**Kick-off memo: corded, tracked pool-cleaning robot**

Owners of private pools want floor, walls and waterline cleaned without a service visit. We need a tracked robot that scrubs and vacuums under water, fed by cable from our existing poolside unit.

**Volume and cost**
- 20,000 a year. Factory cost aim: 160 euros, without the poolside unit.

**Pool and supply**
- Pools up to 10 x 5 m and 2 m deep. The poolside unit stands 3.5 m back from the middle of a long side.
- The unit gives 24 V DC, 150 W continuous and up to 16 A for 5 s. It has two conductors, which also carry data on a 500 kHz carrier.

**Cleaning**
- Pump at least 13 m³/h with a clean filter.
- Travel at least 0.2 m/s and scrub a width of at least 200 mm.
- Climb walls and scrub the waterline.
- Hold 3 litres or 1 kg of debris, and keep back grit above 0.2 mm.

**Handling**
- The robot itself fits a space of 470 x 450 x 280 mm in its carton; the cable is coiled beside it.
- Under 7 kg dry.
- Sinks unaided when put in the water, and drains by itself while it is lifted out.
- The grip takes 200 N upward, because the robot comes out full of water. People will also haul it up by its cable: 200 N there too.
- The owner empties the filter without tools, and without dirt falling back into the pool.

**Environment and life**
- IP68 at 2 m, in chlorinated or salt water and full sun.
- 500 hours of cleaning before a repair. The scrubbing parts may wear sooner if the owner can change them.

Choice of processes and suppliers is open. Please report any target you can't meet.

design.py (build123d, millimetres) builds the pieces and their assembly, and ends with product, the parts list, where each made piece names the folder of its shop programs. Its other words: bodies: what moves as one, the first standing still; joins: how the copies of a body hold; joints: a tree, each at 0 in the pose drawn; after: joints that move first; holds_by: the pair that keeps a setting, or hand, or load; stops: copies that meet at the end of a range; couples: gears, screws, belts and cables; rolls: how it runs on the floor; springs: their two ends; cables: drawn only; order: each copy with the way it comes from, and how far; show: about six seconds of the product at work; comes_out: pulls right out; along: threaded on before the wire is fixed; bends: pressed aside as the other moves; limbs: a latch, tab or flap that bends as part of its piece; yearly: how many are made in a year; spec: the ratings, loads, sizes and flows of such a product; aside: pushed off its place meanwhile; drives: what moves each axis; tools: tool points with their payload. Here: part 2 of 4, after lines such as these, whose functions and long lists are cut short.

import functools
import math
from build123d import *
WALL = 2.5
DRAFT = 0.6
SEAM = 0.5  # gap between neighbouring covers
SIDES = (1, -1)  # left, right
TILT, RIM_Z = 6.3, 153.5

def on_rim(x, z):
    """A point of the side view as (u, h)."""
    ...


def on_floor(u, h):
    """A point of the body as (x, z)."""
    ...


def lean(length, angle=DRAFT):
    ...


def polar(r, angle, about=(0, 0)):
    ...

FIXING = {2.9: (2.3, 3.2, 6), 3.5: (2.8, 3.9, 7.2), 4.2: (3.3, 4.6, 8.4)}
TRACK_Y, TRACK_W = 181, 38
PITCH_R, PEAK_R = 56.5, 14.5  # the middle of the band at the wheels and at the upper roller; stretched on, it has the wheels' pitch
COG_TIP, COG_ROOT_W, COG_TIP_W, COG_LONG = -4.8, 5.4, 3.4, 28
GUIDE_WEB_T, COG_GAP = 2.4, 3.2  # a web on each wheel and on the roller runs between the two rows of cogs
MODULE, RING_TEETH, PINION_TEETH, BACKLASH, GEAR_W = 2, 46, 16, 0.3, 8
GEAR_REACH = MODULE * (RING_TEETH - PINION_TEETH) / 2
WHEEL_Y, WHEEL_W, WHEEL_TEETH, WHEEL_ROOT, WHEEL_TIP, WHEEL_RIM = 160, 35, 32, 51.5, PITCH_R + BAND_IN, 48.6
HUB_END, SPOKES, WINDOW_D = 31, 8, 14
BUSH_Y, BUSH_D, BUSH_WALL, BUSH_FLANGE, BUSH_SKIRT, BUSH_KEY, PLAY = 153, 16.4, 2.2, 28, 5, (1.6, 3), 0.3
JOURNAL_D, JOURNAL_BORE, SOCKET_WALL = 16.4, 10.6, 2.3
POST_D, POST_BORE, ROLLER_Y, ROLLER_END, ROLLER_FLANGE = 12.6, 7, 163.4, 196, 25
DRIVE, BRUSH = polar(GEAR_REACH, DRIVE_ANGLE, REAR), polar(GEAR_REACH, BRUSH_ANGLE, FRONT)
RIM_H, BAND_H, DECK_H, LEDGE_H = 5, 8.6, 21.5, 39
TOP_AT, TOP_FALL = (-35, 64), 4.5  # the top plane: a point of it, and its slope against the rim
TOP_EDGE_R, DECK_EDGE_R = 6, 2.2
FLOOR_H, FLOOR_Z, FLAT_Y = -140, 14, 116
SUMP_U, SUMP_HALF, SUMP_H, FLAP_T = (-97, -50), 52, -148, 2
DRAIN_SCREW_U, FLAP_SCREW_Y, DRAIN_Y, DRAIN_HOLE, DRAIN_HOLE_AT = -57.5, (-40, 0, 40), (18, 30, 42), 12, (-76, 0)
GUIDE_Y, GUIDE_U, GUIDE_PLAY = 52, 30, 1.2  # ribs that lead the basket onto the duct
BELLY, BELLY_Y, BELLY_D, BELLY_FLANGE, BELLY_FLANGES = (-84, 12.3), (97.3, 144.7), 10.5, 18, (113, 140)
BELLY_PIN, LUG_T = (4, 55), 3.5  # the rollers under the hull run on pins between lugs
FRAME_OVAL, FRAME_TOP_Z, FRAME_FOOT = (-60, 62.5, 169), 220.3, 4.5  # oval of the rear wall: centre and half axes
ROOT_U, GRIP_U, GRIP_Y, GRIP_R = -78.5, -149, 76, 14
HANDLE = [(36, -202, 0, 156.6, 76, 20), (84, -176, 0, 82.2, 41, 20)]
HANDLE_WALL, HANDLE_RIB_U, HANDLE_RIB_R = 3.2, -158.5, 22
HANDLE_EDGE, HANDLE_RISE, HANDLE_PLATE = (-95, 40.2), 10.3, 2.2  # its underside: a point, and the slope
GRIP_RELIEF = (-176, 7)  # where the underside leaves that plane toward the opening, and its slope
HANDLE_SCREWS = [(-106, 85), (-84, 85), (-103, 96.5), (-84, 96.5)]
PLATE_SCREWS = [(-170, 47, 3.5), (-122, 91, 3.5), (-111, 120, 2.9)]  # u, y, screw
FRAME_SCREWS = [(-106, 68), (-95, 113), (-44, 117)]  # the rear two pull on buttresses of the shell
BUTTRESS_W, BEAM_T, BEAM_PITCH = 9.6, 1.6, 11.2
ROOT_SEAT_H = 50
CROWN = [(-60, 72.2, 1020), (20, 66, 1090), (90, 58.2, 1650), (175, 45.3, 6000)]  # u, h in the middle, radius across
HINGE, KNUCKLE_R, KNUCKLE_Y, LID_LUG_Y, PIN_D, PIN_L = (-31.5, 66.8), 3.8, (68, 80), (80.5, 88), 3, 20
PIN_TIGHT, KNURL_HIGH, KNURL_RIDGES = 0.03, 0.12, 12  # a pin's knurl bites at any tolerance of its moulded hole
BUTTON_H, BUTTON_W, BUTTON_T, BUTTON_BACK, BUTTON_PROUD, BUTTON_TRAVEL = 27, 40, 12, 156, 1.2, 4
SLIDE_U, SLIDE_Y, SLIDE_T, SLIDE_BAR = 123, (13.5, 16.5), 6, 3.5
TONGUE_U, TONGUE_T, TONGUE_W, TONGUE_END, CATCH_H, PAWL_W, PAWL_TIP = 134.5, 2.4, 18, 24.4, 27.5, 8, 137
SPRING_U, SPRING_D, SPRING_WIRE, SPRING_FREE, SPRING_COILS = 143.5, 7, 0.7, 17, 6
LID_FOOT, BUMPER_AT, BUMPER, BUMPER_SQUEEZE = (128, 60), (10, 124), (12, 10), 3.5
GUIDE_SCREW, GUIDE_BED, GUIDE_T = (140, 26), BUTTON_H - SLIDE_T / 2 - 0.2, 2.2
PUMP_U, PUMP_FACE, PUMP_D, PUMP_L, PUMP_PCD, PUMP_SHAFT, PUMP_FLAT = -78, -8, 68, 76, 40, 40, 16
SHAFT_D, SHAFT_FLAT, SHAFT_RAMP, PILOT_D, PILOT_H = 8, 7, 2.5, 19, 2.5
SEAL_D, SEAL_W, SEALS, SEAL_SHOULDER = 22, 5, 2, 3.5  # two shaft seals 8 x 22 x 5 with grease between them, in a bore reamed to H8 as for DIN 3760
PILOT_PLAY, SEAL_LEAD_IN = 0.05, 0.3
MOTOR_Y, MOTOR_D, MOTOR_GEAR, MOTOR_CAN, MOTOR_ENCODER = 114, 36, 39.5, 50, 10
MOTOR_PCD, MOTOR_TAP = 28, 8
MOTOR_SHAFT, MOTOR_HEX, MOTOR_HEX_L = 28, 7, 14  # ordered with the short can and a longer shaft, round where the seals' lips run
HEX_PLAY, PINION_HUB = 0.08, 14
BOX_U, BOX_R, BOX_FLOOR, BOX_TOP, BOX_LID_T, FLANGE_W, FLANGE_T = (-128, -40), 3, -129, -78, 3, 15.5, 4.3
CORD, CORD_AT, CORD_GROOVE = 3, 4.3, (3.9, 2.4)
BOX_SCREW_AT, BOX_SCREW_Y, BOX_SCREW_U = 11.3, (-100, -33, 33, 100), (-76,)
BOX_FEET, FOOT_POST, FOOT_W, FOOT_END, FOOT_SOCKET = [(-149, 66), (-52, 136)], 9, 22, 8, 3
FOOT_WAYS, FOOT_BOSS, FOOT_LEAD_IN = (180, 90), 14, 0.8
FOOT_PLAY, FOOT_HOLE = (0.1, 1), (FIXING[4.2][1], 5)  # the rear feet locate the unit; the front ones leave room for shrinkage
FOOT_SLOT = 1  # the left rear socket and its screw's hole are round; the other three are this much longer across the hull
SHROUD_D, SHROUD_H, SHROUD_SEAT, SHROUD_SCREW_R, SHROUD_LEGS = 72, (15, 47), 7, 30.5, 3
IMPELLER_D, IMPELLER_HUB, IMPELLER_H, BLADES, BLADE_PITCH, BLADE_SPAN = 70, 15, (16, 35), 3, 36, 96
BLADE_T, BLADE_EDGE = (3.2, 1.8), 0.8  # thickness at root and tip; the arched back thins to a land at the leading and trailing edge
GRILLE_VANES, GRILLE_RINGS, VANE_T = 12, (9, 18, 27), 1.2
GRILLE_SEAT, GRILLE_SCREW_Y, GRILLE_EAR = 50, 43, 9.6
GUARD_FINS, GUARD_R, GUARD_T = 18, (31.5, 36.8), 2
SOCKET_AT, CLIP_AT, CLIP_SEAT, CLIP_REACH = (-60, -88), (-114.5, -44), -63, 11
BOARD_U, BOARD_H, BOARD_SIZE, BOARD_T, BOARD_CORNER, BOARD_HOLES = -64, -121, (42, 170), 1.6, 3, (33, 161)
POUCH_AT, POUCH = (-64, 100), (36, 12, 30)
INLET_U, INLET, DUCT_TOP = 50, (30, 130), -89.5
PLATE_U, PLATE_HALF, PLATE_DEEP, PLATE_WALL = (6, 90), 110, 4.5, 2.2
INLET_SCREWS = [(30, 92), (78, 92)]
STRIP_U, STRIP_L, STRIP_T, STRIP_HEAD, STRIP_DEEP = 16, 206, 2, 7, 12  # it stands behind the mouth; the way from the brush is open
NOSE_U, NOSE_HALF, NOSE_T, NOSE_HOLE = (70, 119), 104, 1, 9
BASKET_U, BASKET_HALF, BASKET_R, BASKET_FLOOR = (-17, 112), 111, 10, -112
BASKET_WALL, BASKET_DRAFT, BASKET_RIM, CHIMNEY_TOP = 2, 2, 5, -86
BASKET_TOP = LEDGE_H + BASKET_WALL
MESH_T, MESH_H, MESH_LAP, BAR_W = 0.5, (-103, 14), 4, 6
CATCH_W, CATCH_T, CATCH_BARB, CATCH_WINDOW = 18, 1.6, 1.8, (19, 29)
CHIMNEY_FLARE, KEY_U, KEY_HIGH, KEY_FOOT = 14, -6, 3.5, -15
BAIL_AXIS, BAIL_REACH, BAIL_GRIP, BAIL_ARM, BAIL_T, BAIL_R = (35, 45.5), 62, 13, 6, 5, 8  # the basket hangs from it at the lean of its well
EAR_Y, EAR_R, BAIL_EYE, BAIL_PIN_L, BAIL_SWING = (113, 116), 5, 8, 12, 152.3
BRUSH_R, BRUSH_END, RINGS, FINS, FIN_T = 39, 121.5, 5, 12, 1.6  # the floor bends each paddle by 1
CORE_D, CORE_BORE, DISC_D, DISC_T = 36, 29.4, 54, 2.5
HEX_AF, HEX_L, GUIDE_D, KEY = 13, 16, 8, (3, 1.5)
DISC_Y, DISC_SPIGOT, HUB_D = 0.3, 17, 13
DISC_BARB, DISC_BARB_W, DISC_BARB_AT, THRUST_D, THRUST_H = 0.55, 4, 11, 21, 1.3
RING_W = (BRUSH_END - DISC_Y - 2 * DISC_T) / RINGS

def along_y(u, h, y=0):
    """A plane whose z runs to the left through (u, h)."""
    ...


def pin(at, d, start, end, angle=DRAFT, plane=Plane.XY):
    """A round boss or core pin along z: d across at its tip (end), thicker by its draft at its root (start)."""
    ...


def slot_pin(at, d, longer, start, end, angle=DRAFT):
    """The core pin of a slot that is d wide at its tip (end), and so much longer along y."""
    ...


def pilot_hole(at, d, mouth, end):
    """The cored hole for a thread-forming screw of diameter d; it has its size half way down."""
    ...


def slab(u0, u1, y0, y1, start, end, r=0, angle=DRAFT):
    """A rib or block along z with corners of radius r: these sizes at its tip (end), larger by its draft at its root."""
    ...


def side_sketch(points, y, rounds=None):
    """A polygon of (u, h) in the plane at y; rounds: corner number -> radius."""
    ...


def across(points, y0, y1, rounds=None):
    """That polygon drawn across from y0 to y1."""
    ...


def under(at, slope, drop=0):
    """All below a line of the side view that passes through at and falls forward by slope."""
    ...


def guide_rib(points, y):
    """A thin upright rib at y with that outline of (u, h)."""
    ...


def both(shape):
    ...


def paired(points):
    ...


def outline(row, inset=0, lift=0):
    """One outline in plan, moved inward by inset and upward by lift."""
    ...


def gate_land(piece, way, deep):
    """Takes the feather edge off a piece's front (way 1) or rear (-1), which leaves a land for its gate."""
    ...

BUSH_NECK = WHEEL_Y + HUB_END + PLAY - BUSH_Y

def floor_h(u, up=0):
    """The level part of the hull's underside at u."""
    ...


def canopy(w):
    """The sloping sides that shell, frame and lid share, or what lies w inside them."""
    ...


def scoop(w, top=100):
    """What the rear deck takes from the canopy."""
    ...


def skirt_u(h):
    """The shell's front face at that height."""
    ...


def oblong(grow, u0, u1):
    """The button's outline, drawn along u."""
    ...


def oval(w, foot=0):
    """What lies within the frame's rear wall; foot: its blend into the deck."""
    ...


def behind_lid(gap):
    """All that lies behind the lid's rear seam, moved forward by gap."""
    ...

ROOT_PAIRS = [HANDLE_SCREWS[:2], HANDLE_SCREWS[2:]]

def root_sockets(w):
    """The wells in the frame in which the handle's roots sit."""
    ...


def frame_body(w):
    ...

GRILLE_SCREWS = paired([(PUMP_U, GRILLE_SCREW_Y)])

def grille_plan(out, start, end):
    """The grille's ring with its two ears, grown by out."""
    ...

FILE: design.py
def make_grille():
    # Two screws free it from above, and the impeller then comes out through the outlet
    top, floor = 64, GRILLE_SEAT + 2
    with BuildPart() as grille:
        add(grille_plan(0, GRILLE_SEAT, top))
        add(pin((PUMP_U, 0), SHROUD_D - 0.6, top, GRILLE_SEAT, 1), mode=Mode.SUBTRACT)
        add([pin((PUMP_U, 0), 2 * r + VANE_T, GRILLE_SEAT, top, 1) - pin((PUMP_U, 0), 2 * r - VANE_T - 0.5, top, GRILLE_SEAT, 1) for r in GRILLE_RINGS])
        for k in range(GRILLE_VANES):  # four of the vanes cross in the middle and keep fingers out
            vane = slab(GRILLE_RINGS[0] * bool(k % 3), SHROUD_D / 2 + 0.5, -VANE_T / 2, VANE_T / 2, GRILLE_SEAT, top, angle=1)
            add(Pos(PUMP_U, 0) * vane.rotate(Axis.Z, 360 * k / GRILLE_VANES))
        for at in GRILLE_SCREWS:
            add([pin(at, GRILLE_EAR - 3.2, top, floor), pin(at, FIXING[2.9][1], GRILLE_SEAT, floor, 0)], mode=Mode.SUBTRACT)
        add(under(on_rim(0, FRAME_TOP_Z), -TILT), mode=Mode.INTERSECT)
    return grille.part


def brow(w):
    """The frame's front edge, which rises to the lid's crown between the knuckles; or what lies w inside it."""
    u, h = HINGE
    bar = slab(u - KNUCKLE_R + w, u + KNUCKLE_R - w, w - KNUCKLE_Y[0] - 1, KNUCKLE_Y[0] + 1 - w, 61.5 - w, h + KNUCKLE_R) & crown(w)
    reach = KNUCKLE_R + 2  # its corners are bevelled where the lid's edge swings past
    return bar & across([(u - reach, h - 9), (u + reach, h - 9), (u + reach, h), (u, h + reach), (u - reach, h)], -GRIP_Y, GRIP_Y)


def knuckle_hole(side):
    return pin((0, 0), PIN_D + PLAY, side * (KNUCKLE_Y[0] - 1), side * (KNUCKLE_Y[1] + 0.3), 0, along_y(*HINGE))


def make_top_frame():
    _, clear, boss = FIXING[4.2]
    u, h = HINGE
    with BuildPart() as frame:
        add(frame_body(0))
        with BuildPart(mode=Mode.SUBTRACT):
            add(frame_body(WALL))
            # Wells for the grille and the handle, and bosses for the screws
            add([grille_plan(WALL, 70, SHROUD_H[1] + SEAM), *root_sockets(WALL)], mode=Mode.SUBTRACT)
            add([pin(at, boss, 70, LEDGE_H) for at in paired(FRAME_SCREWS)] + [pin(at, FIXING[2.9][2], GRILLE_SEAT, LEDGE_H + 1) for at in GRILLE_SCREWS], mode=Mode.SUBTRACT)
            # Three webs a side run under the handle's wells from the rear wall to the front screw's rib; ties join the rear bosses to them
            inner, outer = (pair[0][1] for pair in ROOT_PAIRS)
            webs = [inner + k * (outer - inner) / 2 for k in (-1, 1, 3)]
            add([web for y in webs for web in both(slab(-125, u - 7.4, y - BEAM_T / 2, y + BEAM_T / 2, 70, LEDGE_H + 1))], mode=Mode.SUBTRACT)
            for (at, y), web in zip(FRAME_SCREWS, webs[::2]):
                add(both(slab(at - BEAM_T / 2, at + BEAM_T / 2, y, web, 70, LEDGE_H + 1)) + both(slab(-125, at, y - BEAM_T / 2, y + BEAM_T / 2, 70, LEDGE_H + 1)), mode=Mode.SUBTRACT)
            # Ribs carry the hinge's knuckles
            add(both(slab(u - 9.3, u - 7.4, 24, 150, 70, LEDGE_H + 1)), mode=Mode.SUBTRACT)
            add([rib for y in (KNUCKLE_Y[0] + 1.2, webs[0] - 0.2) for rib in both(slab(u - 28, u + KNUCKLE_R - 0.3, y - 0.7, y + 0.7, 70, 49))], mode=Mode.SUBTRACT)
        with BuildPart(mode=Mode.INTERSECT):
            add(behind_lid(-SEAM))
            add(under((0, LEDGE_H + SEAM), 0) - scoop(0), mode=Mode.SUBTRACT)
        add([pin(at, boss - 0.1, LEDGE_H + 1, LEDGE_H, 0) for at in paired(FRAME_SCREWS)])
        add([pilot_hole(at, 4.2, LEDGE_H, LEDGE_H + (19 if at[0] > ROOT_U else 14)) for at in paired(FRAME_SCREWS)], mode=Mode.SUBTRACT)
        add([*root_sockets(0), grille_plan(PLAY + 0.2, 70, GRILLE_SEAT), pin((PUMP_U, 0), SHROUD_D, GRILLE_SEAT, SHROUD_H[1], 0)], mode=Mode.SUBTRACT)
        add([pilot_hole(at, 2.9, GRILLE_SEAT, LEDGE_H) for at in GRILLE_SCREWS], mode=Mode.SUBTRACT)
        add(brow(0))
        add(brow(WALL), mode=Mode.SUBTRACT)
        add([pin(at, clear, ROOT_SEAT_H - 4, ROOT_SEAT_H + 1, 0) for at in paired(HANDLE_SCREWS)], mode=Mode.SUBTRACT)
        # The hinge's knuckles, and gaps for the lid's
        knuckle = [(u - KNUCKLE_R - 0.1, 62), (u + KNUCKLE_R + 0.1, 62), (u + KNUCKLE_R, h + KNUCKLE_R), (u - KNUCKLE_R, h + KNUCKLE_R)]
        add(both(slab(u - KNUCKLE_R - 2.2, 0, KNUCKLE_Y[1] + 0.4, LID_LUG_Y[1] + SEAM, 75, 55)), mode=Mode.SUBTRACT)
        add(both(across(knuckle, 0, 100, {2: KNUCKLE_R - 0.1, 3: KNUCKLE_R - 0.1}) & slab(-50, 0, *KNUCKLE_Y, 60, h + KNUCKLE_R + 1)))
        add([knuckle_hole(side) for side in SIDES], mode=Mode.SUBTRACT)
    return frame.part


def handle_underside(up):
    """All below the handle's underside, raised by up: a plane that is relieved toward the grip opening."""
    u, rise = GRIP_RELIEF
    start = (u, HANDLE_EDGE[1] + lean(u - HANDLE_EDGE[0], HANDLE_RISE))
    with BuildPart() as body:
        add(under(HANDLE_EDGE, HANDLE_RISE, -up))
        add(slab(-230, -100, -GRIP_Y + 28, GRIP_Y - 28, 35 + up, 65 + up, angle=55) & under(start, -rise, -up) & slab(-200, GRIP_U + 24, -150, 150, 0, 99, angle=0))
    return body.part


def grip_opening(w):
    return slab(GRIP_U - w, 0, -GRIP_Y - w, GRIP_Y + w, 90, 35, GRIP_R + w, 1)


@functools.cache
def handle_body(w):
    with BuildPart() as body:
        loft([outline(row, w * 0.8, -w * 0.65) for row in HANDLE], ruled=True)
        add(under(TOP_AT, TOP_FALL, w), mode=Mode.INTERSECT)
        if not w:
            fillet(body.faces().sort_by(Axis.Z)[-1].edges().filter_by(lambda e: e.center().X < -40), TOP_EDGE_R)
        add(grip_opening(w), mode=Mode.SUBTRACT)
    return body.part


def frame_room(gap):
    """The place that the frame takes, and the way to it."""
    with BuildPart() as room:
        add(oval(-gap) & under(on_rim(0, FRAME_TOP_Z), -TILT, -gap))
        add(slab(ROOT_U - gap, 20, -200, 200, 0, 99, angle=0))
    return room.part


def plate_screws():
    """Each screw of the handle's plate: its place, its size, and where its head bears."""
    return [((u, side * y), d, HANDLE_EDGE[1] + lean(u - HANDLE_EDGE[0], HANDLE_RISE) + (4.6 if d > 3 else 3.2)) for u, y, d in PLATE_SCREWS for side in SIDES]


def plate_boss(at, d, seat, gap=0):
    return pin(at, 2 * d + 3.8 + 2 * gap, seat - 8, seat + 2)


def make_handle():
    top = lambda u: TOP_AT[1] + lean(u - TOP_AT[0], TOP_FALL)
    with BuildPart() as handle:
        add(handle_body(0))
        with BuildPart(mode=Mode.SUBTRACT):
            add(handle_body(HANDLE_WALL))
            # Two ribs run round from root to root
            for (_, y), _ in ROOT_PAIRS:
                out = y - HANDLE_SCREWS[0][1]
                u, r = HANDLE_RIB_U - out, HANDLE_RIB_R + out
                add(slab(u - 0.8, 0, -y - 0.8, y + 0.8, 85, 40, r + 0.8) - slab(u + 1.3, 10, 1.3 - y, y - 1.3, 39, 86, r - 1.3), mode=Mode.SUBTRACT)
            add([pin(at, FIXING[d][2], 85, seat + 2) for at, d, seat in plate_screws()], mode=Mode.SUBTRACT)
        add([handle_underside(HANDLE_PLATE), frame_room(SEAM), *[plate_boss(*screw, 0.2) for screw in plate_screws()]], mode=Mode.SUBTRACT)
        for (u0, y), (u1, _) in ROOT_PAIRS:  # the roots, and the ribs' ends between them
            add(both(slab(u0, u1, y - 0.8, y + 0.8, top(u1) - 1.2, ROOT_SEAT_H)))
        for at in paired(HANDLE_SCREWS):
            add(pin(at, FIXING[4.2][2], top(at[0]) - 1.2, ROOT_SEAT_H))
            add(pilot_hole(at, 4.2, ROOT_SEAT_H, top(at[0]) - 2.2), mode=Mode.SUBTRACT)
        for at, d, seat in plate_screws():
            add(pilot_hole(at, d, seat + 1, top(at[0]) - 2.1 if d > 3 else seat + 10), mode=Mode.SUBTRACT)
        gate_land(handle, -1, 0.55)
    return handle.part


def make_handle_plate():
    with BuildPart() as plate:
        add(handle_body(0.2) & handle_underside(HANDLE_PLATE))
        add([plate_boss(*screw) for screw in plate_screws()])
        add([handle_underside(0), frame_room(SEAM)], mode=Mode.SUBTRACT)
        for at, d, seat in plate_screws():
            add([pin(at, 2 * d + 0.4, 30, seat), pin(at, FIXING[d][1], 30, 80, 0)], mode=Mode.SUBTRACT)
        gate_land(plate, -1, 0.55)
    return plate.part


@functools.cache
def crown(w):
    """All below the lid's crowned top."""
    with BuildPart() as body:
        for u, h, r in CROWN:
            edge = h - w - 170 ** 2 / (2 * r)
            with BuildSketch(Plane.YZ.offset(u)):
                with BuildLine():
                    ThreePointArc((-170, edge), (0, h - w), (170, edge))
                    Polyline((170, edge), (170, 25), (-170, 25), (-170, edge))
                make_face()
        loft()
    return body.part


@functools.cache
def lid_body(w):
    with BuildPart() as body:
        add(crown(w) & canopy(w))
        if not w:
            top = body.faces().filter_by(lambda f: f.normal_at().Z > 0.9).sort_by(SortBy.AREA)[-1]
            fillet(top.edges().filter_by(lambda e: e.center().X > CROWN[0][0] + 1), TOP_EDGE_R)
    return body.part


def tongue_window(u0, u1):
    return slab(u0, u1, -PAWL_W / 2 - 1, PAWL_W / 2 + 1, CATCH_H, CATCH_H + 5, angle=0)


def lid_pin_hole(side):
    return pin((0, 0), PIN_D - PIN_TIGHT, side * (LID_LUG_Y[0] - 0.2), side * (LID_LUG_Y[1] + 1), 0, along_y(*HINGE))


def make_lid():
    u, h = HINGE
    with BuildPart() as lid:
        add(lid_body(0))
        with BuildPart(mode=Mode.SUBTRACT):
            add(lid_body(WALL))
            # Two ribs stiffen it and keep the basket down
            add(both(slab(8, 92, 74.3, 75.7, 75, LEDGE_H + 2 * BASKET_WALL + 0.6)), mode=Mode.SUBTRACT)
            # Two studs squeeze the bumpers near the hinge, which lift its edge by 16 when the latch lets go
            tip = LEDGE_H + BUMPER[1] - BUMPER_SQUEEZE
            add([pin(at, 8, 66, tip) - pin(at, 5, tip - 1, 66) for at in paired([BUMPER_AT])], mode=Mode.SUBTRACT)
        add([behind_lid(SEAM), under((0, LEDGE_H + SEAM), 0)], mode=Mode.SUBTRACT)
        knuckle = [(u - KNUCKLE_R, h - KNUCKLE_R), (u + 9, h - KNUCKLE_R), (u + 14, h - 2), (u + 7, h - 0.6), (u + KNUCKLE_R, h + KNUCKLE_R), (u - KNUCKLE_R, h + KNUCKLE_R)]
        add(both(across(knuckle, *LID_LUG_Y, {0: KNUCKLE_R - 0.1, 5: KNUCKLE_R - 0.1, 4: KNUCKLE_R})))
        add([lid_pin_hole(side) for side in SIDES], mode=Mode.SUBTRACT)
        # The latch's tongue, and two feet that lie on the shell
        add(slab(TONGUE_U, TONGUE_U + TONGUE_T, -TONGUE_W / 2, TONGUE_W / 2, 50.2, TONGUE_END))
        add(tongue_window(TONGUE_U - 1, TONGUE_U + 4), mode=Mode.SUBTRACT)
        add([pin(at, 2.4, 50.5, LEDGE_H) for at in paired([LID_FOOT])])
        gate_land(lid, 1, 1.2)
    return lid.part


def button_pocket(w):
    """The hollow under the button, or what lies w outside it."""
    return slab(BUTTON_BACK + 2 - w, 200, -16.5 - w, 16.5 + w, 15, BUTTON_H + 3.6 + w) & behind_face(3 - w)


def make_button():
    low, high = BUTTON_H - SLIDE_T / 2, BUTTON_H + SLIDE_T / 2
    with BuildPart() as button:
        add(oblong(0, BUTTON_BACK, 200) & behind_face(0))
        add(button_pocket(0), mode=Mode.SUBTRACT)
        # Two arms carry the pawl round the lid's tongue; a pin guides the spring
        add(both(slab(SLIDE_U, BUTTON_BACK + 1, *SLIDE_Y, low, high, angle=0)))
        add(slab(SLIDE_U, SLIDE_U + SLIDE_BAR, -SLIDE_Y[1] - 2.2, SLIDE_Y[1] + 2.2, low, high, angle=0))
        foot, top = CATCH_H + 0.3, CATCH_H + 4.3
        add(across([(SLIDE_U, foot), (PAWL_TIP, foot), (PAWL_TIP, foot + 0.6), (PAWL_TIP - 3, top), (SLIDE_U, top)], -PAWL_W / 2, PAWL_W / 2))
        add(pin((0, BUTTON_H), SPRING_D - 3, BUTTON_BACK + 1, SPRING_U + BUTTON_TRAVEL + 1, plane=Plane.YZ))
    return button.part


def behind_face(depth):
    """All that lies behind the button's sloping face, by depth."""
    return across([(100, 10), (skirt_u(10) + BUTTON_PROUD - depth, 10), (skirt_u(38) + BUTTON_PROUD - depth, 38), (100, 38)], -40, 40)


def make_latch_guide():
    bed, front = GUIDE_BED, BUTTON_BACK - BUTTON_TRAVEL
    u, y = GUIDE_SCREW
    with BuildPart() as guide:
        with BuildSketch(Plane.XY.offset(bed)):
            with Locations(((SLIDE_U - 5 + front) / 2, 0)):
                RectangleRounded(front - SLIDE_U + 5, 2 * SLIDE_Y[1] + 6, 2)
            with Locations((u, 0)):
                SlotCenterToCenter(2 * y, 11, rotation=90)
            with Locations((u, y), (u, -y)):
                Circle(FIXING[3.5][1] / 2, mode=Mode.SUBTRACT)
        extrude(amount=-GUIDE_T)
        add(both(slab(SLIDE_U + SLIDE_BAR + 0.06, front - 2, SLIDE_Y[1] + 0.3, SLIDE_Y[1] + 2.2, bed, bed + 5.5)))
        add(slab(SPRING_U - 2.4, SPRING_U - 0.08, -6, 6, bed, bed + 7.5))  # the spring's seat
        add(slab(SPRING_U, front + 1, -2.2, 2.2, bed + 1, bed - 0.6, angle=0), mode=Mode.SUBTRACT)
    return guide.part


def make_latch_spring():
    with BuildPart() as spring:
        with BuildSketch():
            Circle(SPRING_D / 2)
            Circle(SPRING_D / 2 - SPRING_WIRE, mode=Mode.SUBTRACT)
        extrude(amount=BUTTON_BACK - SPRING_U)
    return spring.part


# ---------------------------------------------------------------- wheels, gears and brush (z points outboard)

def gear_sketch(teeth, root, tip, backlash):
    """Involute teeth of 20 degrees with one tooth on +x. With a negative backlash: the gaps of an internal gear."""
    pitch = MODULE * teeth / 2
    base = pitch * math.cos(math.radians(20))
    involute = lambda r: math.tan(math.acos(base / r)) - math.acos(base / r)
    half = lambda r: math.degrees(math.pi / (2 * teeth) - backlash / (4 * pitch) + involute(pitch) - involute(max(r, base)))
    start = max(root, base)
    with BuildSketch() as gear:
        with BuildLine():
            for k in range(teeth):
                a = 360 * k / teeth
                for way in SIDES:
                    ThreePointArc(*[polar(r, a + way * half(r)) for r in (start, (start + tip) / 2, tip)])
                    if root < start:
                        Line(polar(root, a + way * half(root)), polar(start, a + way * half(start)))
                ThreePointArc(polar(tip, a - half(tip)), polar(tip, a), polar(tip, a + half(tip)))
                ThreePointArc(polar(root, a + half(root)), polar(root, a + 180 / teeth), polar(root, a + 360 / teeth - half(root)))
        make_face()
    return gear.sketch


def sprocket_sketch(z, less):
    """The wheel's rim, with a gap for a track's cog on +x."""
    root, tip = WHEEL_ROOT - less, WHEEL_TIP - less
    low, high = (math.degrees((w / 2 + 0.5 + less) / r) for w, r in ((COG_TIP_W, WHEEL_ROOT), (COG_ROOT_W, WHEEL_TIP)))
    step = 360 / WHEEL_TEETH
    with BuildSketch(Plane.XY.offset(z)) as rim:
        with BuildLine():
            for a in [k * step for k in range(WHEEL_TEETH)]:
                Polyline(polar(tip, a - high), polar(root, a - low), polar(root, a + low), polar(tip, a + high))
                ThreePointArc(polar(tip, a + high), polar(tip, a + step / 2), polar(tip, a + step - high))
        make_face()
    return rim.sketch


def bush_d(y):
    """The wheel bush's diameter; wheel and socket share its draft."""
    return BUSH_D + 2 * lean(y - BUSH_Y)


def wheel_windows():
    return [pin(polar(GEAR_REACH + 1, (k + 0.5) * 360 / SPOKES), WINDOW_D, GEAR_W - 1, GEAR_W + WALL + 1, 0) for k in range(SPOKES)]


def tooth_cores(w):
    """The hollows of the sprocket's teeth, drawn outboard, or what lies w outside them."""
    inner, top = WHEEL_RIM + 1.2 - w, WHEEL_W + 1
    step = across([(inner, WALL - w), (60, WALL - w), (60, top), (40, top), (40, GEAR_W + WALL), (inner - 0.1, GEAR_W + WALL)], -3, 3)
    core = slab(WHEEL_RIM - 1, WHEEL_ROOT + 0.7 + w, -0.7 - w, 0.7 + w, top, WALL - w) & step
    return [core.rotate(Axis.Z, (k + 0.5) * 360 / WHEEL_TEETH) for k in range(WHEEL_TEETH)]


def make_wheel():
    web, pitch, part = GEAR_W + WALL, MODULE * RING_TEETH / 2, TRACK_Y - WHEEL_Y
    with BuildPart() as wheel:
        loft([sprocket_sketch(z, lean(z - part)) for z in (0, part, WHEEL_W)], ruled=True)
        add(pin((0, 0), 2 * WHEEL_TIP - 0.4, part - GUIDE_WEB_T / 2, part + GUIDE_WEB_T / 2, 0))  # this web guides the track both ways
        loft([Pos(0, 0, z) * gear_sketch(RING_TEETH, pitch - 0.7 * MODULE + g, pitch + 1.25 * MODULE + g, -BACKLASH - 4 * g) for z, g in ((0, lean(GEAR_W)), (GEAR_W, 0))],
             ruled=True, mode=Mode.SUBTRACT)
        add(pin((0, 0), 2 * WHEEL_RIM + 1, WHEEL_W + 1, web), mode=Mode.SUBTRACT)
        add(pin((0, 0), bush_d(WHEEL_Y + HUB_END) + PLAY + 4.4, web, HUB_END))
        with PolarLocations(0, SPOKES):
            add(slab(9.5, WHEEL_RIM + 1.2, -0.8, 0.8, web, web + 12))
        add([*tooth_cores(0), *wheel_windows()], mode=Mode.SUBTRACT)
        add(pin((0, 0), bush_d(WHEEL_Y + GEAR_W) + PLAY, HUB_END, GEAR_W), mode=Mode.SUBTRACT)
    return wheel.part


def make_wheel_bush():
    neck, (key, skirt) = BUSH_NECK, BUSH_KEY
    with BuildPart() as bush:
        add(pin((0, 0), BUSH_D - 2 * lean(skirt), neck, -skirt))
        chamfer(bush.edges().group_by(Axis.Z)[0], 0.6)
        add(pin((0, 0), BUSH_FLANGE, neck - BUSH_SKIRT, neck + BUSH_WALL) - pin((0, 0), BUSH_FLANGE - 2 * BUSH_WALL, neck - BUSH_SKIRT, neck))  # its rim keeps sand out of the hub
        add([pin((0, 0), BUSH_D - 2 * BUSH_WALL, neck + BUSH_WALL, WALL), pin((0, 0), FIXING[4.2][1], 0, WALL, 0)], mode=Mode.SUBTRACT)
        # Its slotted skirt straddles the socket's key, so that the wheel can't turn it and undo the screw
        add([pin((0, 0), BUSH_D - 2 * BUSH_WALL, -skirt, 0), slab(-BUSH_D, BUSH_D, -key / 2 - 0.15, key / 2 + 0.15, -skirt, 0)], mode=Mode.SUBTRACT)
    return bush.part


def make_roller():
    long, r, middle = ROLLER_END - ROLLER_Y, PEAK_R + COG_TIP, TRACK_Y - ROLLER_Y
    with BuildPart() as roller:
        add([pin((0, 0), 2 * (r - lean(end - middle)), middle, end) for end in (0, long)])
        add(pin((0, 0), ROLLER_FLANGE, middle - GUIDE_WEB_T / 2, middle + GUIDE_WEB_T / 2, 0))
        add(pin((0, 0), POST_D + PLAY - 2 * lean(long), 0, long), mode=Mode.SUBTRACT)
    return roller.part


def make_belly_roller():
    with BuildPart() as roller:
        add(pin((0, 0), BELLY_D, *BELLY_Y, 0))
        add([pin((0, 0), BELLY_FLANGE, y, y + 3, 0) for y in BELLY_FLANGES])
        fillet(roller.edges().filter_by(GeomType.CIRCLE).filter_by(lambda e: e.radius > BELLY_D / 2 + 1), 0.8)
        add(belly_bores(), mode=Mode.SUBTRACT)
    return roller.part


def belly_bores():
    """The roller runs on its pin in the middle, where the two core pins meet."""
    return [pin((0, 0), BELLY_PIN[0] + PLAY, end, sum(BELLY_Y) / 2) for end in BELLY_Y]


PINION_Y = WHEEL_Y - 0.2

def pinion_head(end):
    """The toothed head and hollow journal that both pinions share; the journal reaches in to y = end."""
    pitch, top = MODULE * PINION_TEETH / 2, GEAR_W - 0.2
    with BuildPart() as pinion:
        extrude(gear_sketch(PINION_TEETH, pitch - 1.25 * MODULE, pitch + MODULE, BACKLASH), amount=top)
        add(pin((0, 0), JOURNAL_D - 2 * lean(PINION_Y - end), 0, end - PINION_Y))
        add(pin((0, 0), 22, top, WALL) - pin((0, 0), JOURNAL_D, WALL - 1, top + 1), mode=Mode.SUBTRACT)
        add(pin((0, 0), JOURNAL_BORE, top, end + WALL - PINION_Y), mode=Mode.SUBTRACT)
    return pinion.part


def d_bore(start, end):
    """The socket for a motor's 8 mm shaft with its flat on +x."""
    with BuildPart() as bore:
        add(pin((0, 0), SHAFT_D + 0.02, start, end))
        add(slab(SHAFT_FLAT - SHAFT_D / 2 + 0.01, SHAFT_D, -SHAFT_D, SHAFT_D, start, end, angle=-DRAFT), mode=Mode.SUBTRACT)
    return bore.part


def make_drive_pinion():
    # The socket is loose on the shaft's hexagon and the journal is short, so the pinion can lean by half a millimetre toward its motor
    tip, mouth = MOTOR_Y + MOTOR_SHAFT + 0.5 - PINION_Y, MOTOR_Y + MOTOR_SHAFT - MOTOR_HEX_L + 0.3 - PINION_Y
    with BuildPart() as pinion:
        add(pinion_head(tip + PINION_Y))
        add(pin((0, 0), PINION_HUB, tip, mouth))
        add([hexagon(MOTOR_HEX + HEX_PLAY + 2 * lean(tip - mouth), mouth, tip), pin((0, 0), MOTOR_HEX, mouth, mouth + 1, 45)], mode=Mode.SUBTRACT)
    return pinion.part


def hexagon(af, root, tip):
    """A hexagon with draft: af across the flats at its root."""
    with BuildPart() as bar:
        for z, less in ((root, 0), (tip, lean(tip - root))):
            with BuildSketch(Plane.XY.offset(z)):
                RegularPolygon(af / 2 - less, 6, major_radius=False)
        loft(ruled=True)
    return bar.part


GUIDE_END = BRUSH_END - 0.5


def make_brush_pinion():
    shoulder, tip = BRUSH_END + PLAY - PINION_Y, BRUSH_END - HEX_L + 0.5 - PINION_Y
    with BuildPart() as pinion:
        add(pinion_head(BRUSH_END + PLAY))
        add(hexagon(HEX_AF, shoulder, tip))
        add(pin((0, 0), GUIDE_D + 0.2, tip, GUIDE_END + 0.4 - PINION_Y), mode=Mode.SUBTRACT)
    return pinion.part


def core_bore():
    with BuildPart() as bore:
        add(pin((0, 0), CORE_BORE, DISC_Y + DISC_T, BRUSH_END - DISC_T))
        add(pin((0, 0), HEX_AF + 6, BRUSH_END, BRUSH_END - HEX_L), mode=Mode.SUBTRACT)
    return bore.part


CORE_MOUTH = CORE_BORE + 2 * lean(BRUSH_END - 2 * DISC_T - DISC_Y)


def core_windows():
    """They take the disc's barbs."""
    start, half = DISC_Y + DISC_T, DISC_BARB_W / 2 + 0.4
    return slab(-half, half, -CORE_D, CORE_D, start + DISC_BARB_AT - 0.2, start + DISC_SPIGOT, angle=0) - core_bore()


def barb_slots(past=0):
    """The holes through which the mould forms the backs of the disc's barbs."""
    return both(slab(-DISC_BARB_W / 2 - 0.2, DISC_BARB_W / 2 + 0.2, CORE_MOUTH / 2 - 0.6, CORE_MOUTH / 2 + 2, 0, DISC_T + DISC_BARB_AT + past))


def make_brush_core():
    start, flange = DISC_Y + DISC_T, BRUSH_END - DISC_T
    with BuildPart() as core:
        with BuildSketch(Plane.XZ):
            Polygon((0, start), (CORE_D / 2, start), (CORE_D / 2, flange), (DISC_D / 2, flange + 0.5), (DISC_D / 2, BRUSH_END), (0, BRUSH_END), align=None)
        revolve(axis=Axis.Z)
        add(slab(-CORE_D / 2 - KEY[1], CORE_D / 2 + KEY[1], -KEY[0] / 2, KEY[0] / 2, start, flange + 1, angle=0))
        add(pin((0, 0), THRUST_D, BRUSH_END, BRUSH_END + THRUST_H, 0) - pin((0, 0), JOURNAL_D, BRUSH_END, BRUSH_END + THRUST_H, 0))  # it runs against the hull
        add([core_bore(), core_windows(), hexagon(HEX_AF + 0.15, BRUSH_END, BRUSH_END - HEX_L)], mode=Mode.SUBTRACT)
    return core.part


def make_paddle_ring():
    hub = CORE_D / 2 + 3
    with BuildPart() as ring:
        add(pin((0, 0), 2 * hub, 0, RING_W))
        with PolarLocations(0, FINS):
            add(slab(hub - 1, BRUSH_R, -FIN_T / 2, FIN_T / 2, 0, RING_W - 2))
        add(pin((0, 0), CORE_D + 0.45, RING_W, 0), mode=Mode.SUBTRACT)
        add(slab(-CORE_D / 2 - KEY[1] - 0.2, CORE_D / 2 + KEY[1] + 0.2, -KEY[0] / 2 - 0.1, KEY[0] / 2 + 0.1, RING_W, 0), mode=Mode.SUBTRACT)
    return ring.part


def make_brush_disc():
    mouth, back, end = CORE_MOUTH - 0.2, DISC_T + DISC_BARB_AT, DISC_T + DISC_SPIGOT
    with BuildPart() as barb:  # two of them snap it into the core; their backs slope, so it pulls off by hand when the paddle rings are worn
        with BuildSketch(Plane.YZ):
            root, crest = mouth / 2 - 0.8, CORE_MOUTH / 2 + DISC_BARB
            Polygon((root, back - crest + root + DISC_BARB), (crest, back + DISC_BARB), (crest, back + 1.2), (root, back + 5.2), align=None)
        extrude(amount=DISC_BARB_W / 2, both=True)
    with BuildPart() as disc:
        add(pin((0, 0), DISC_D, 0, DISC_T, 0))
        add(pin((0, 0), mouth - 2 * lean(DISC_SPIGOT), DISC_T, end))
        chamfer(disc.edges().group_by(Axis.Z)[-1], 0.5)
        add(pin((0, 0), mouth - 5, end, DISC_T) - pin((0, 0), HUB_D, 0, end + 1), mode=Mode.SUBTRACT)
        add([pin((0, 0), GUIDE_D + 0.2, end, 0), *barb_slots()], mode=Mode.SUBTRACT)
        for side in SIDES:  # slits leave each barb on a finger
            add(both(slab(side * (DISC_BARB_W / 2 + 0.1), side * (DISC_BARB_W / 2 + 2.1), HUB_D / 2 + 2, mouth, end, DISC_T)), mode=Mode.SUBTRACT)
        add(both(barb.part))
    return disc.part


GUIDE_CHAMFER = 1


def make_guide_shaft():
    with BuildPart() as shaft:
        Cylinder(GUIDE_D / 2, 2 * GUIDE_END)
        chamfer(shaft.edges().filter_by(GeomType.CIRCLE), GUIDE_CHAMFER)
    return shaft.part


# ---------------------------------------------------------------- motor unit

MOTOR_AT = on_rim(*DRIVE)
SEAL_END = SEAL_SHOULDER + SEALS * SEAL_W + SEAL_LEAD_IN
BOX_GROW = lean(BOX_TOP - BOX_FLOOR)
BOX_SCREWS = ([(u + side * (BOX_SCREW_AT + BOX_GROW), y) for u, side in zip(BOX_U, (-1, 1)) for y in BOX_SCREW_Y]
              + paired((u, MOTOR_Y + BOX_SCREW_AT + BOX_GROW) for u in BOX_SCREW_U))
MOTOR_SCREWS = [polar(MOTOR_PCD / 2, 45 + 90 * k) for k in range(4)]
PUMP_SCREWS = [polar(PUMP_PCD / 2, 45 + 90 * k) for k in range(4)]
SHROUD_ANGLES = [360 * k / SHROUD_LEGS for k in range(SHROUD_LEGS)]
BOARD_SCREWS = [(a * BOARD_HOLES[1] / 2, b * BOARD_HOLES[0] / 2) for a in SIDES for b in SIDES]  # on the board: x runs to the left, y to the rear


def box_plan(out, start, end, angle=DRAFT):
    """A block that stands out from the motor box's inside by out."""
    return slab(BOX_U[0] - out, BOX_U[1] + out, -MOTOR_Y - out, MOTOR_Y + out, start, end, BOX_R + out, angle)


def cord_ring(width, start, end):
    out = BOX_GROW + CORD_AT
    return box_plan(out + width / 2, start, end, 0) - box_plan(out - width / 2, start, end, 0)


def seal_bore(at, face, plane=Plane.XY):
    """It takes a motor's pilot, whose face lies at face, and the shaft seals, which stop on the shoulder that the drill's point leaves."""
    end, shoulder = face + SEAL_END, face + SEAL_SHOULDER
    cone = pin(at, PILOT_D, shoulder, shoulder - lean((SEAL_D - PILOT_D) / 2, 31), 59, plane)
    return pin(at, PILOT_D, face, end, 0, plane) + [cone, pin(at, SEAL_D, shoulder, end, 0, plane), pin(at, SEAL_D, end, end - SEAL_LEAD_IN, 45, plane)]


def motor_seat_holes():
    plane = along_y(*MOTOR_AT)
    return [seal_bore((0, 0), MOTOR_Y, plane), *[pin(at, 3.3, MOTOR_Y, MOTOR_Y + SEAL_END, 0, plane) for at in MOTOR_SCREWS]]


def box_foot(at, way):
    """A foot as wide as its two gussets, with a boss for its socket; it points along way."""
    under_flange, half = BOX_TOP - FLANGE_T, FOOT_W / 2
    wall = (abs(at[1]) - MOTOR_Y if way == 90 else BOX_U[0] - at[0]) - 1.5
    with BuildPart() as foot:
        add(slab(-wall, FOOT_END, -half, half, BOX_TOP, under_flange, 2))
        gusset = across([(-wall, under_flange), (FOOT_END - 2, under_flange), (FOOT_END - 2, under_flange - 2), (-wall, under_flange - 26)], 0, FOOT_W)
        add(both(gusset & slab(-wall, FOOT_END, half - 2.6, half - 0.8, under_flange, under_flange - 26)))
        add(pin((0, 0), FOOT_BOSS, under_flange, under_flange - FOOT_SOCKET))
    return Pos(at) * foot.part.rotate(Axis.Z, way)


def foot_holes(at, play, hole):
    """A foot's socket for the top of the hull's post, its lead-in, and the hole for its screw."""
    under_flange, longer = BOX_TOP - FLANGE_T, 0 if at == BOX_FEET[0] else FOOT_SLOT
    mouth = under_flange - FOOT_SOCKET
    return [slot_pin(at, FOOT_POST + play, longer, mouth, under_flange), slot_pin(at, FOOT_POST + play, longer, mouth, mouth + FOOT_LEAD_IN, 45),
            slot_pin(at, hole, longer, BOX_TOP, under_flange, 0)]


def make_motor_box():
    u, h = MOTOR_AT
    under_flange = BOX_TOP - FLANGE_T
    with BuildPart() as seat:  # the boss for a gear motor's seal and screws
        add(pin((0, 0), SEAL_D + 5, MOTOR_Y + 1, MOTOR_Y + SEAL_END, plane=along_y(u, h)))
        add([pin(at, 7.4, MOTOR_Y + 1, MOTOR_Y + SEAL_END, plane=along_y(u, h)) for at in MOTOR_SCREWS])
    with BuildPart() as box:
        add([box_plan(WALL, BOX_TOP, BOX_FLOOR - WALL), box_plan(BOX_GROW + FLANGE_W, BOX_TOP, under_flange), *both(seat.part)])
        add([pin(at, FIXING[3.5][2], under_flange, BOX_TOP - 13) for at in BOX_SCREWS])
        add([foot for sizes in zip(BOX_FEET, FOOT_WAYS) for foot in both(box_foot(*sizes))])
        add([box_plan(0, BOX_TOP, BOX_FLOOR), cord_ring(CORD_GROOVE[0], BOX_TOP, BOX_TOP - CORD_GROOVE[1])], mode=Mode.SUBTRACT)
        for du, dh in MOTOR_SCREWS[:2]:  # two square ribs seat each gear motor's face
            add(both(slab(u + du - 2.5, u + du + 2.5, MOTOR_Y, MOTOR_Y + 1, BOX_FLOOR, h + dh + 3.5, angle=0)))
        add([pin((BOARD_U - y, x), FIXING[2.9][2], BOX_FLOOR, BOARD_H) for x, y in BOARD_SCREWS])
        add([slab(BOARD_U + side * 19 - 0.8, BOARD_U + side * 19 + 0.8, -72, 72, BOX_FLOOR, BOARD_H) for side in SIDES])  # ledges under the board's long edges
        for side in SIDES:  # two ribs pinch the desiccant
            y = POUCH_AT[1] + side * (POUCH[1] / 2 + 0.2)
            add(slab(POUCH_AT[0] - 9, POUCH_AT[0] + 9, y - 0.8, y + 0.8, BOX_FLOOR, BOX_FLOOR + 16))
        add([hole for one in motor_seat_holes() for hole in both(one)], mode=Mode.SUBTRACT)
        add([pilot_hole((BOARD_U - y, x), 2.9, BOARD_H, BOX_FLOOR - 0.6) for x, y in BOARD_SCREWS], mode=Mode.SUBTRACT)
        add([pilot_hole(at, 3.5, BOX_TOP, BOX_TOP - 11.2) for at in BOX_SCREWS], mode=Mode.SUBTRACT)
        for foot, play, hole in zip(BOX_FEET, FOOT_PLAY, FOOT_HOLE):
            add([cut for at in paired([foot]) for cut in foot_holes(at, play, hole)], mode=Mode.SUBTRACT)
    return box.part


def tower(w):
    """The room for the pump motor, or what lies w outside it."""
    return pin((PUMP_U, 0), PUMP_D + 1.5 + 2 * w, BOX_TOP, PUMP_FACE + w * BOX_LID_T / WALL)


def make_box_lid():
    top, roof = BOX_TOP + BOX_LID_T, PUMP_FACE + BOX_LID_T
    with BuildPart() as lid:
        add([box_plan(BOX_GROW + FLANGE_W, BOX_TOP, top, 0), tower(WALL)])
        add(box_plan(BOX_GROW - 0.3, BOX_TOP, BOX_TOP - 2.5, 3) - box_plan(BOX_GROW - 2, BOX_TOP - 3, BOX_TOP + 1, 3))  # the lip that centres it
        # Ribs against the water's pressure
        add(box_plan(4.5, top, top + 6) - box_plan(2.7, top + 7, top - 1))
        add(both(slab(BOX_U[0] - 3.5, BOX_U[1] + 3.5, 62, 63.8, top, top + 6)) + both(slab(PUMP_U - 9, PUMP_U - 7.2, 30, MOTOR_Y + 3.5, top, top + 6)))
        # Two ribs keep the socket from turning, and two ramps turn a swinging basket away
        u, y = SOCKET_AT
        add([slab(u - 6, u + 6, y + side * (SOCKET_SEAL[1] / 2 + 0.1), y + side * (SOCKET_SEAL[1] / 2 + 2), top, top + 4) for side in SIDES])
        edge = BOX_U[1] + BOX_GROW + FLANGE_W
        add(both(guide_rib([(BOX_U[1] - 3, top), (edge, top), (edge, top + 1), (BOX_U[1], top + 30), (BOX_U[1] - 2, top + 30)], GUIDE_Y)))
        add(pin((PUMP_U, 0), SEAL_D + 5, roof, PUMP_FACE + SEAL_END))
        shroud_screws = [polar(SHROUD_SCREW_R, a, (PUMP_U, 0)) for a in SHROUD_ANGLES]
        add([pin(at, FIXING[3.5][2], roof, SHROUD_SEAT) for at in shroud_screws] + [pin(CLIP_AT, FIXING[3.5][2] + 0.6, top, CLIP_SEAT)])
        # Fins between the shroud's legs keep a finger in the basket's well from the impeller
        fin = slab(*GUARD_R, -GUARD_T / 2, GUARD_T / 2, roof, SHROUD_H[0] - SEAM)
        add([Pos(PUMP_U, 0) * fin.rotate(Axis.Z, 360 * k / GUARD_FINS) for k in range(GUARD_FINS) if k % (GUARD_FINS // SHROUD_LEGS)])
        add([tower(0), seal_bore((PUMP_U, 0), PUMP_FACE), pin(SOCKET_AT, SOCKET_D + 0.2, BOX_TOP, top, 0)], mode=Mode.SUBTRACT)
        add([pin((PUMP_U + u, y), 4.3, PUMP_FACE, roof, 0) for u, y in PUMP_SCREWS] + [pin(at, FIXING[3.5][1], BOX_TOP, top, 0) for at in BOX_SCREWS], mode=Mode.SUBTRACT)
        add([pilot_hole(at, 3.5, SHROUD_SEAT, roof) for at in shroud_screws] + [pilot_hole(CLIP_AT, 3.5, CLIP_SEAT, top)], mode=Mode.SUBTRACT)
    return lid.part


def make_shroud():
    low, high = SHROUD_H
    with BuildPart() as shroud:
        add(pin((0, 0), SHROUD_D + 2 * WALL, low, high))
        with PolarLocations(0, SHROUD_LEGS):
            add(slab(SHROUD_SCREW_R - 4.5, SHROUD_D / 2 + 2.2, -4.5, 4.5, low, SHROUD_SEAT, 1.5))
        add(pin((0, 0), SHROUD_D, high, SHROUD_SEAT + WALL), mode=Mode.SUBTRACT)
        add([pin(polar(SHROUD_SCREW_R, a), FIXING[3.5][1], SHROUD_SEAT, low, 0) for a in SHROUD_ANGLES], mode=Mode.SUBTRACT)
    return shroud.part


def blade(past, below, above):
    """A blade on +x whose upper face is a left-hand screw surface, drawn on past its tip; below and above take that face's height and the thickness."""
    middle, radii = sum(IMPELLER_H) / 2, (IMPELLER_HUB / 2 - 1.5, IMPELLER_D / 2 + past)
    taper = (BLADE_T[0] - BLADE_T[1]) / (IMPELLER_D / 2 - radii[0])
    with BuildPart() as vane:
        for k in range(-4, 5):
            a = k * BLADE_SPAN / 8
            h, arch = middle + BLADE_T[1] / 2 - BLADE_PITCH * a / 360, 1 - (2 * a / BLADE_SPAN) ** 2
            ends = [(r, BLADE_EDGE + arch * (BLADE_T[0] - taper * (r - radii[0]) - BLADE_EDGE)) for r in radii]
            with BuildSketch(Plane.XZ.rotated((0, 0, a))):
                Polygon(*[(r, below(h, t)) for r, t in ends], *[(r, above(h, t)) for r, t in ends[::-1]], align=None)
        loft()
    return vane.part


def under_blade():
    return blade(5, lambda h, t: IMPELLER_H[0] - 1, lambda h, t: h - t / 2)


def make_impeller():
    low, high = IMPELLER_H
    with BuildPart() as impeller:
        add(pin((0, 0), IMPELLER_HUB, low, high))
        fillet(impeller.edges().group_by(Axis.Z)[-1], 1.2)
        with PolarLocations(0, BLADES):
            add(under_blade() - pin((0, 0), IMPELLER_HUB - 0.5, high, low - 2), mode=Mode.SUBTRACT)  # there the hub's draft runs downward
            add(blade(0, lambda h, t: h - t, lambda h, t: h))
        add([d_bore(low, PUMP_FACE + PUMP_SHAFT), pin((0, 0), 4.4, low, high, 0)], mode=Mode.SUBTRACT)
    return impeller.part


BOARD_PLUGS = {"supply": (-69, -9), "pump": (-44, -8), "right motor": (-16, -12), "left motor": (16, -12)}  # middles of the sockets


def make_board():
    with BuildPart() as board:
        with BuildSketch():
            RectangleRounded(BOARD_SIZE[1], BOARD_SIZE[0], BOARD_CORNER)
            with Locations(*BOARD_SCREWS):
                Circle(FIXING[2.9][1] / 2, mode=Mode.SUBTRACT)
        extrude(amount=BOARD_T)
    return board.part


# ---------------------------------------------------------------- inlet, filter and floats

def below_floor(depth):
    return under(on_rim(0, FLOOR_Z), -TILT, depth)


def inlet_seat(at):
    return floor_h(at[0], -PLATE_DEEP) - 0.6


def duct(w, start, end):
    """The suction passage, or what lies w outside it; it narrows upward."""
    return slab(INLET_U - INLET[0] / 2 - w, INLET_U + INLET[0] / 2 + w, -INLET[1] / 2 - w, INLET[1] / 2 + w, start, end, 5 + w)


def strip_slot():
    return slab(STRIP_U - STRIP_T / 2 - 0.1, STRIP_U + STRIP_T / 2 + 0.1, -STRIP_L / 2 - 0.3, STRIP_L / 2 + 0.3, -150, -120, angle=0)


def make_inlet_plate():
    with BuildPart() as plate:
        add(slab(*PLATE_U, -PLATE_HALF, PLATE_HALF, -150, -120, 6, 1))
        add(slab(PLATE_U[0] + PLATE_WALL, PLATE_U[1] - PLATE_WALL, PLATE_WALL - PLATE_HALF, PLATE_HALF - PLATE_WALL, -120, -150, 4, 1) - below_floor(PLATE_DEEP - PLATE_WALL), mode=Mode.SUBTRACT)
        add([pin(at, 8, -150, -120) for at in paired(INLET_SCREWS)])
        add(below_floor(0), mode=Mode.INTERSECT)
        add(duct(2, -150, DUCT_TOP))
        add([below_floor(PLATE_DEEP), duct(0, -150, DUCT_TOP), strip_slot()], mode=Mode.SUBTRACT)
        # Its front edge pinches the nose flap
        add(slab(PLATE_U[1] - 5, PLATE_U[1] + 2, -NOSE_HALF - 0.5, NOSE_HALF + 0.5, -120, -150, angle=1) - below_floor(0.8 * NOSE_T), mode=Mode.SUBTRACT)
        add([pin(at, 8, inlet_seat(at) + 2, inlet_seat(at), 0) for at in paired(INLET_SCREWS)])
        add([pin(at, FIXING[3.5][1], -150, -120, 0) for at in paired(INLET_SCREWS)], mode=Mode.SUBTRACT)
    return plate.part


def strip_section():
    """A T whose head lies against the hull's floor, as (u, h)."""
    at = lambda u, down: (u, floor_h(u, -down) - floor_h(0))
    head, t, seat = STRIP_HEAD / 2, STRIP_T / 2, PLATE_DEEP - PLATE_WALL
    return [at(-head, 0), at(-head, seat), at(-t, seat), at(-t, STRIP_DEEP), at(t, STRIP_DEEP), at(t, seat), at(head, seat), at(head, 0)]


def make_suction_strip():
    with BuildPart() as strip:
        extrude(side_sketch(strip_section(), 0), amount=STRIP_L / 2, both=True)
    return strip.part


DRAIN_FLAP = (SUMP_U[1] - SUMP_U[0], 2 * SUMP_HALF, [(DRAIN_SCREW_U - sum(SUMP_U) / 2, y) for y in FLAP_SCREW_Y], FLAP_T)
INLET_FLAP = (INLET[0] + 17, INLET[1] + 8, [(-INLET[0] / 2 - 2.5, y) for y in FLAP_SCREW_Y], FLAP_T)
NOSE_X = [on_floor(u, floor_h(u))[0] for u in (*NOSE_U, INLET_SCREWS[1][0], PLATE_U[1])]  # its two edges, its holes and its root
NOSE_MIDDLE = sum(NOSE_X[:2]) / 2
NOSE_FLAP = (round(NOSE_X[1] - NOSE_X[0]), 2 * NOSE_HALF, paired([(round(NOSE_X[2] - NOSE_MIDDLE, 1), INLET_SCREWS[1][1])]), NOSE_T)
FLAP_R, FLAP_HOLE, FLAP_SQUEEZE, FLAP_BAR = 4, 5.8, 0.3, (9, 92, 2)


def flap(length, width, holes, thickness, hole=FLAP_HOLE):
    with BuildPart() as sheet:
        with BuildSketch():
            RectangleRounded(length, width, FLAP_R)
            with Locations(*holes):
                Circle(hole / 2, mode=Mode.SUBTRACT)
        extrude(amount=thickness)
    return sheet.part


def make_drain_flap():
    return flap(*DRAIN_FLAP)


def make_inlet_flap():
    return flap(*INLET_FLAP)


def make_nose_flap():
    return flap(*NOSE_FLAP, NOSE_HOLE)


def make_flap_bar():
    with BuildPart() as bar:
        with BuildSketch():
            RectangleRounded(*FLAP_BAR[:2], 2)
        extrude(amount=FLAP_BAR[2])
        for y in FLAP_SCREW_Y:  # a collar takes each screw's force and sets the flap's squeeze
            add(pin((0, y), FLAP_HOLE - 0.2, 0, FLAP_SQUEEZE - FLAP_T, 0))
            add(pin((0, y), FIXING[2.9][1], -FLAP_T, FLAP_BAR[2], 0), mode=Mode.SUBTRACT)
    return bar.part


def basket_plan(out, start, end, angle):
    """A block that at LEDGE_H stands out from the basket's wall by out; angle: how it narrows downward."""
    g = out - (LEDGE_H - min(start, end)) * math.tan(math.radians(angle))
    return slab(BASKET_U[0] - g, BASKET_U[1] + g, -BASKET_HALF - g, BASKET_HALF + g, max(start, end), min(start, end), BASKET_R + g, angle)


def basket_walls():
    """For each wall its inner face (x level, z inward, origin at LEDGE_H) and the length of its flat part."""
    u0, u1 = BASKET_U
    walls = [((u0, 0), 0, 2 * BASKET_HALF), ((u1, 0), 180, 2 * BASKET_HALF), (((u0 + u1) / 2, -BASKET_HALF), 90, u1 - u0), (((u0 + u1) / 2, BASKET_HALF), 270, u1 - u0)]
    return [(Plane(origin=(*polar(BASKET_WALL, a, at), LEDGE_H), x_dir=(*polar(1, a + 90), 0), z_dir=(*polar(1, a), lean(1, BASKET_DRAFT))), long - 2 * BASKET_R) for at, a, long in walls]


MESH_TALL, MESH_MIDDLE = MESH_H[1] - MESH_H[0], sum(MESH_H) / 2 - LEDGE_H


def basket_windows(plane, long):
    columns, wide = round(long / 52), long - 2 * MESH_LAP - 2
    with BuildPart() as windows:
        with BuildSketch(plane):
            with Locations((0, MESH_MIDDLE)):
                with GridLocations((wide + BAR_W) / columns, (MESH_TALL + BAR_W) / 2, columns, 2):
                    RectangleRounded((wide + BAR_W) / columns - BAR_W, (MESH_TALL - BAR_W) / 2, 3)
        extrude(amount=BASKET_WALL + 1, dir=(plane.z_dir.X, plane.z_dir.Y, 0), both=True)
    return windows.part


def chimney(w, start, end):
    """The room in the basket that takes the inlet duct, or what lies w outside it. Its front and sides flare into a funnel."""
    with BuildPart() as room:
        for h in (start, end):
            grow, back = (w + lean(h - end, angle) for angle in (CHIMNEY_FLARE, 1.5))
            rear, front = INLET_U - INLET[0] / 2 - 9 - back, INLET_U + INLET[0] / 2 + 2.6 + grow
            with BuildSketch(Plane.XY.offset(h)):
                with Locations(((rear + front) / 2, 0)):
                    RectangleRounded(front - rear, INLET[1] + 5.2 + 2 * grow, 5 + w)
        loft(ruled=True)
    return room.part


INLET_FLAP_U = INLET_U - 4
INLET_SCREW_U = INLET_FLAP_U + INLET_FLAP[2][0][0]


def ear_hole(side):
    return pin((0, 0), PIN_D + PLAY, side * (EAR_Y[0] - 1), side * (EAR_Y[1] + 1), 0, along_y(*BAIL_AXIS))


def mesh_places():
    """Where the four panels lie on the mould's core; the frame is moulded onto them."""
    return [Location(plane) * Pos(0, MESH_MIDDLE, -MESH_T) for plane, _ in basket_walls()]


def mesh_panels():
    return [place * mesh(size) for place, size in zip(mesh_places(), (MESH_LONG, MESH_LONG, MESH_SHORT, MESH_SHORT))]


def make_basket():
    middle, (u, h), foot = sum(BASKET_U) / 2, BAIL_AXIS, BASKET_FLOOR - BASKET_WALL
    with BuildPart() as basket:
        add([basket_plan(0, BASKET_TOP, foot, BASKET_DRAFT), basket_plan(BASKET_RIM, BASKET_TOP, LEDGE_H, 0)])
        # Two keys pass notches in the shell; the wrong way round, they stop it a third out
        add(both(slab(KEY_U - 0.6, KEY_U + 0.6, BASKET_HALF - 4, BASKET_HALF + KEY_HIGH - 0.5, LEDGE_H, KEY_FOOT)))
        add(basket_plan(-BASKET_WALL, BASKET_TOP, BASKET_FLOOR, BASKET_DRAFT), mode=Mode.SUBTRACT)
        add([basket_windows(*wall) for wall in basket_walls()], mode=Mode.SUBTRACT)
        add(mesh_panels(), mode=Mode.SUBTRACT)
        add(chimney(BASKET_WALL, BASKET_FLOOR, CHIMNEY_TOP))
        add([chimney(0, foot, CHIMNEY_TOP - BASKET_WALL), duct(0, DUCT_TOP - 1, CHIMNEY_TOP + 1)], mode=Mode.SUBTRACT)
        wall, crest = INLET_U - INLET[0] / 2 - 10, INLET_SCREW_U + FIXING[2.9][2] / 2 + 0.4
        for y in FLAP_SCREW_Y:  # a ramp under each boss leads the duct past it
            add(pin((INLET_SCREW_U, y), FIXING[2.9][2], CHIMNEY_TOP - 1, CHIMNEY_TOP - 8.5))
            ramp = across([(wall, CHIMNEY_TOP - 1), (crest + 0.1, CHIMNEY_TOP - 1), (crest, CHIMNEY_TOP - 9), (wall + 0.3, foot), (wall, foot)], y - 2, y + 2)
            add(ramp & slab(wall - 1, crest + 1, y - 0.6, y + 0.6, CHIMNEY_TOP, foot))
            add(pilot_hole((INLET_SCREW_U, y), 2.9, CHIMNEY_TOP, CHIMNEY_TOP - 7), mode=Mode.SUBTRACT)
        add(slab(middle - CATCH_W / 2 - 0.5, middle + CATCH_W / 2 + 0.5, -150, 150, *CATCH_WINDOW, angle=0), mode=Mode.SUBTRACT)
        ear = [(u - EAR_R - 3, BASKET_TOP), (u + EAR_R + 3, BASKET_TOP), (u + EAR_R - 1, h + EAR_R), (u - EAR_R + 1, h + EAR_R)]
        add(both(across(ear, *EAR_Y, {2: EAR_R - 1, 3: EAR_R - 1})))
        add([ear_hole(side) for side in SIDES], mode=Mode.SUBTRACT)
    return basket.part


BAIL_Y = EAR_Y[1] + 0.4


def bail_pin_hole(side):
    return pin((0, 0), PIN_D - PIN_TIGHT, side * (BAIL_Y - 1), side * (BAIL_Y + BAIL_ARM + 1), 0, along_y(*BAIL_AXIS))


def make_bail():
    u, h = BAIL_AXIS
    low, high, inner, half = h - BAIL_T / 2, h + BAIL_T / 2, u + BAIL_REACH, BAIL_Y + BAIL_ARM
    with BuildPart() as bail:
        add(slab(u - 40, inner + BAIL_GRIP, -half, half, low, high, BAIL_R + BAIL_ARM))
        add(slab(u - 50, inner, -BAIL_Y, BAIL_Y, high, low, BAIL_R), mode=Mode.SUBTRACT)
        add(slab(u - 60, u, -half - 1, half + 1, low, high, angle=0), mode=Mode.SUBTRACT)
        add(both(pin((0, 0), BAIL_EYE, BAIL_Y, half, 0, along_y(u, h))))
        add(slab(inner + WALL, inner + BAIL_GRIP - WALL, BAIL_R - BAIL_Y, BAIL_Y - BAIL_R, high, low + WALL, 2), mode=Mode.SUBTRACT)
        add([bail_pin_hole(side) for side in SIDES], mode=Mode.SUBTRACT)
    return bail.part


MESH_LONG, MESH_SHORT = ((long - 2, MESH_TALL + 2 * MESH_LAP) for _, long in basket_walls()[1:3])
MESH_R = 3


def mesh(size):
    with BuildPart() as panel:
        with BuildSketch():
            RectangleRounded(*size, MESH_R)
        extrude(amount=MESH_T)
    return panel.part


def make_long_mesh():
    return mesh(MESH_LONG)


def make_short_mesh():
    return mesh(MESH_SHORT)
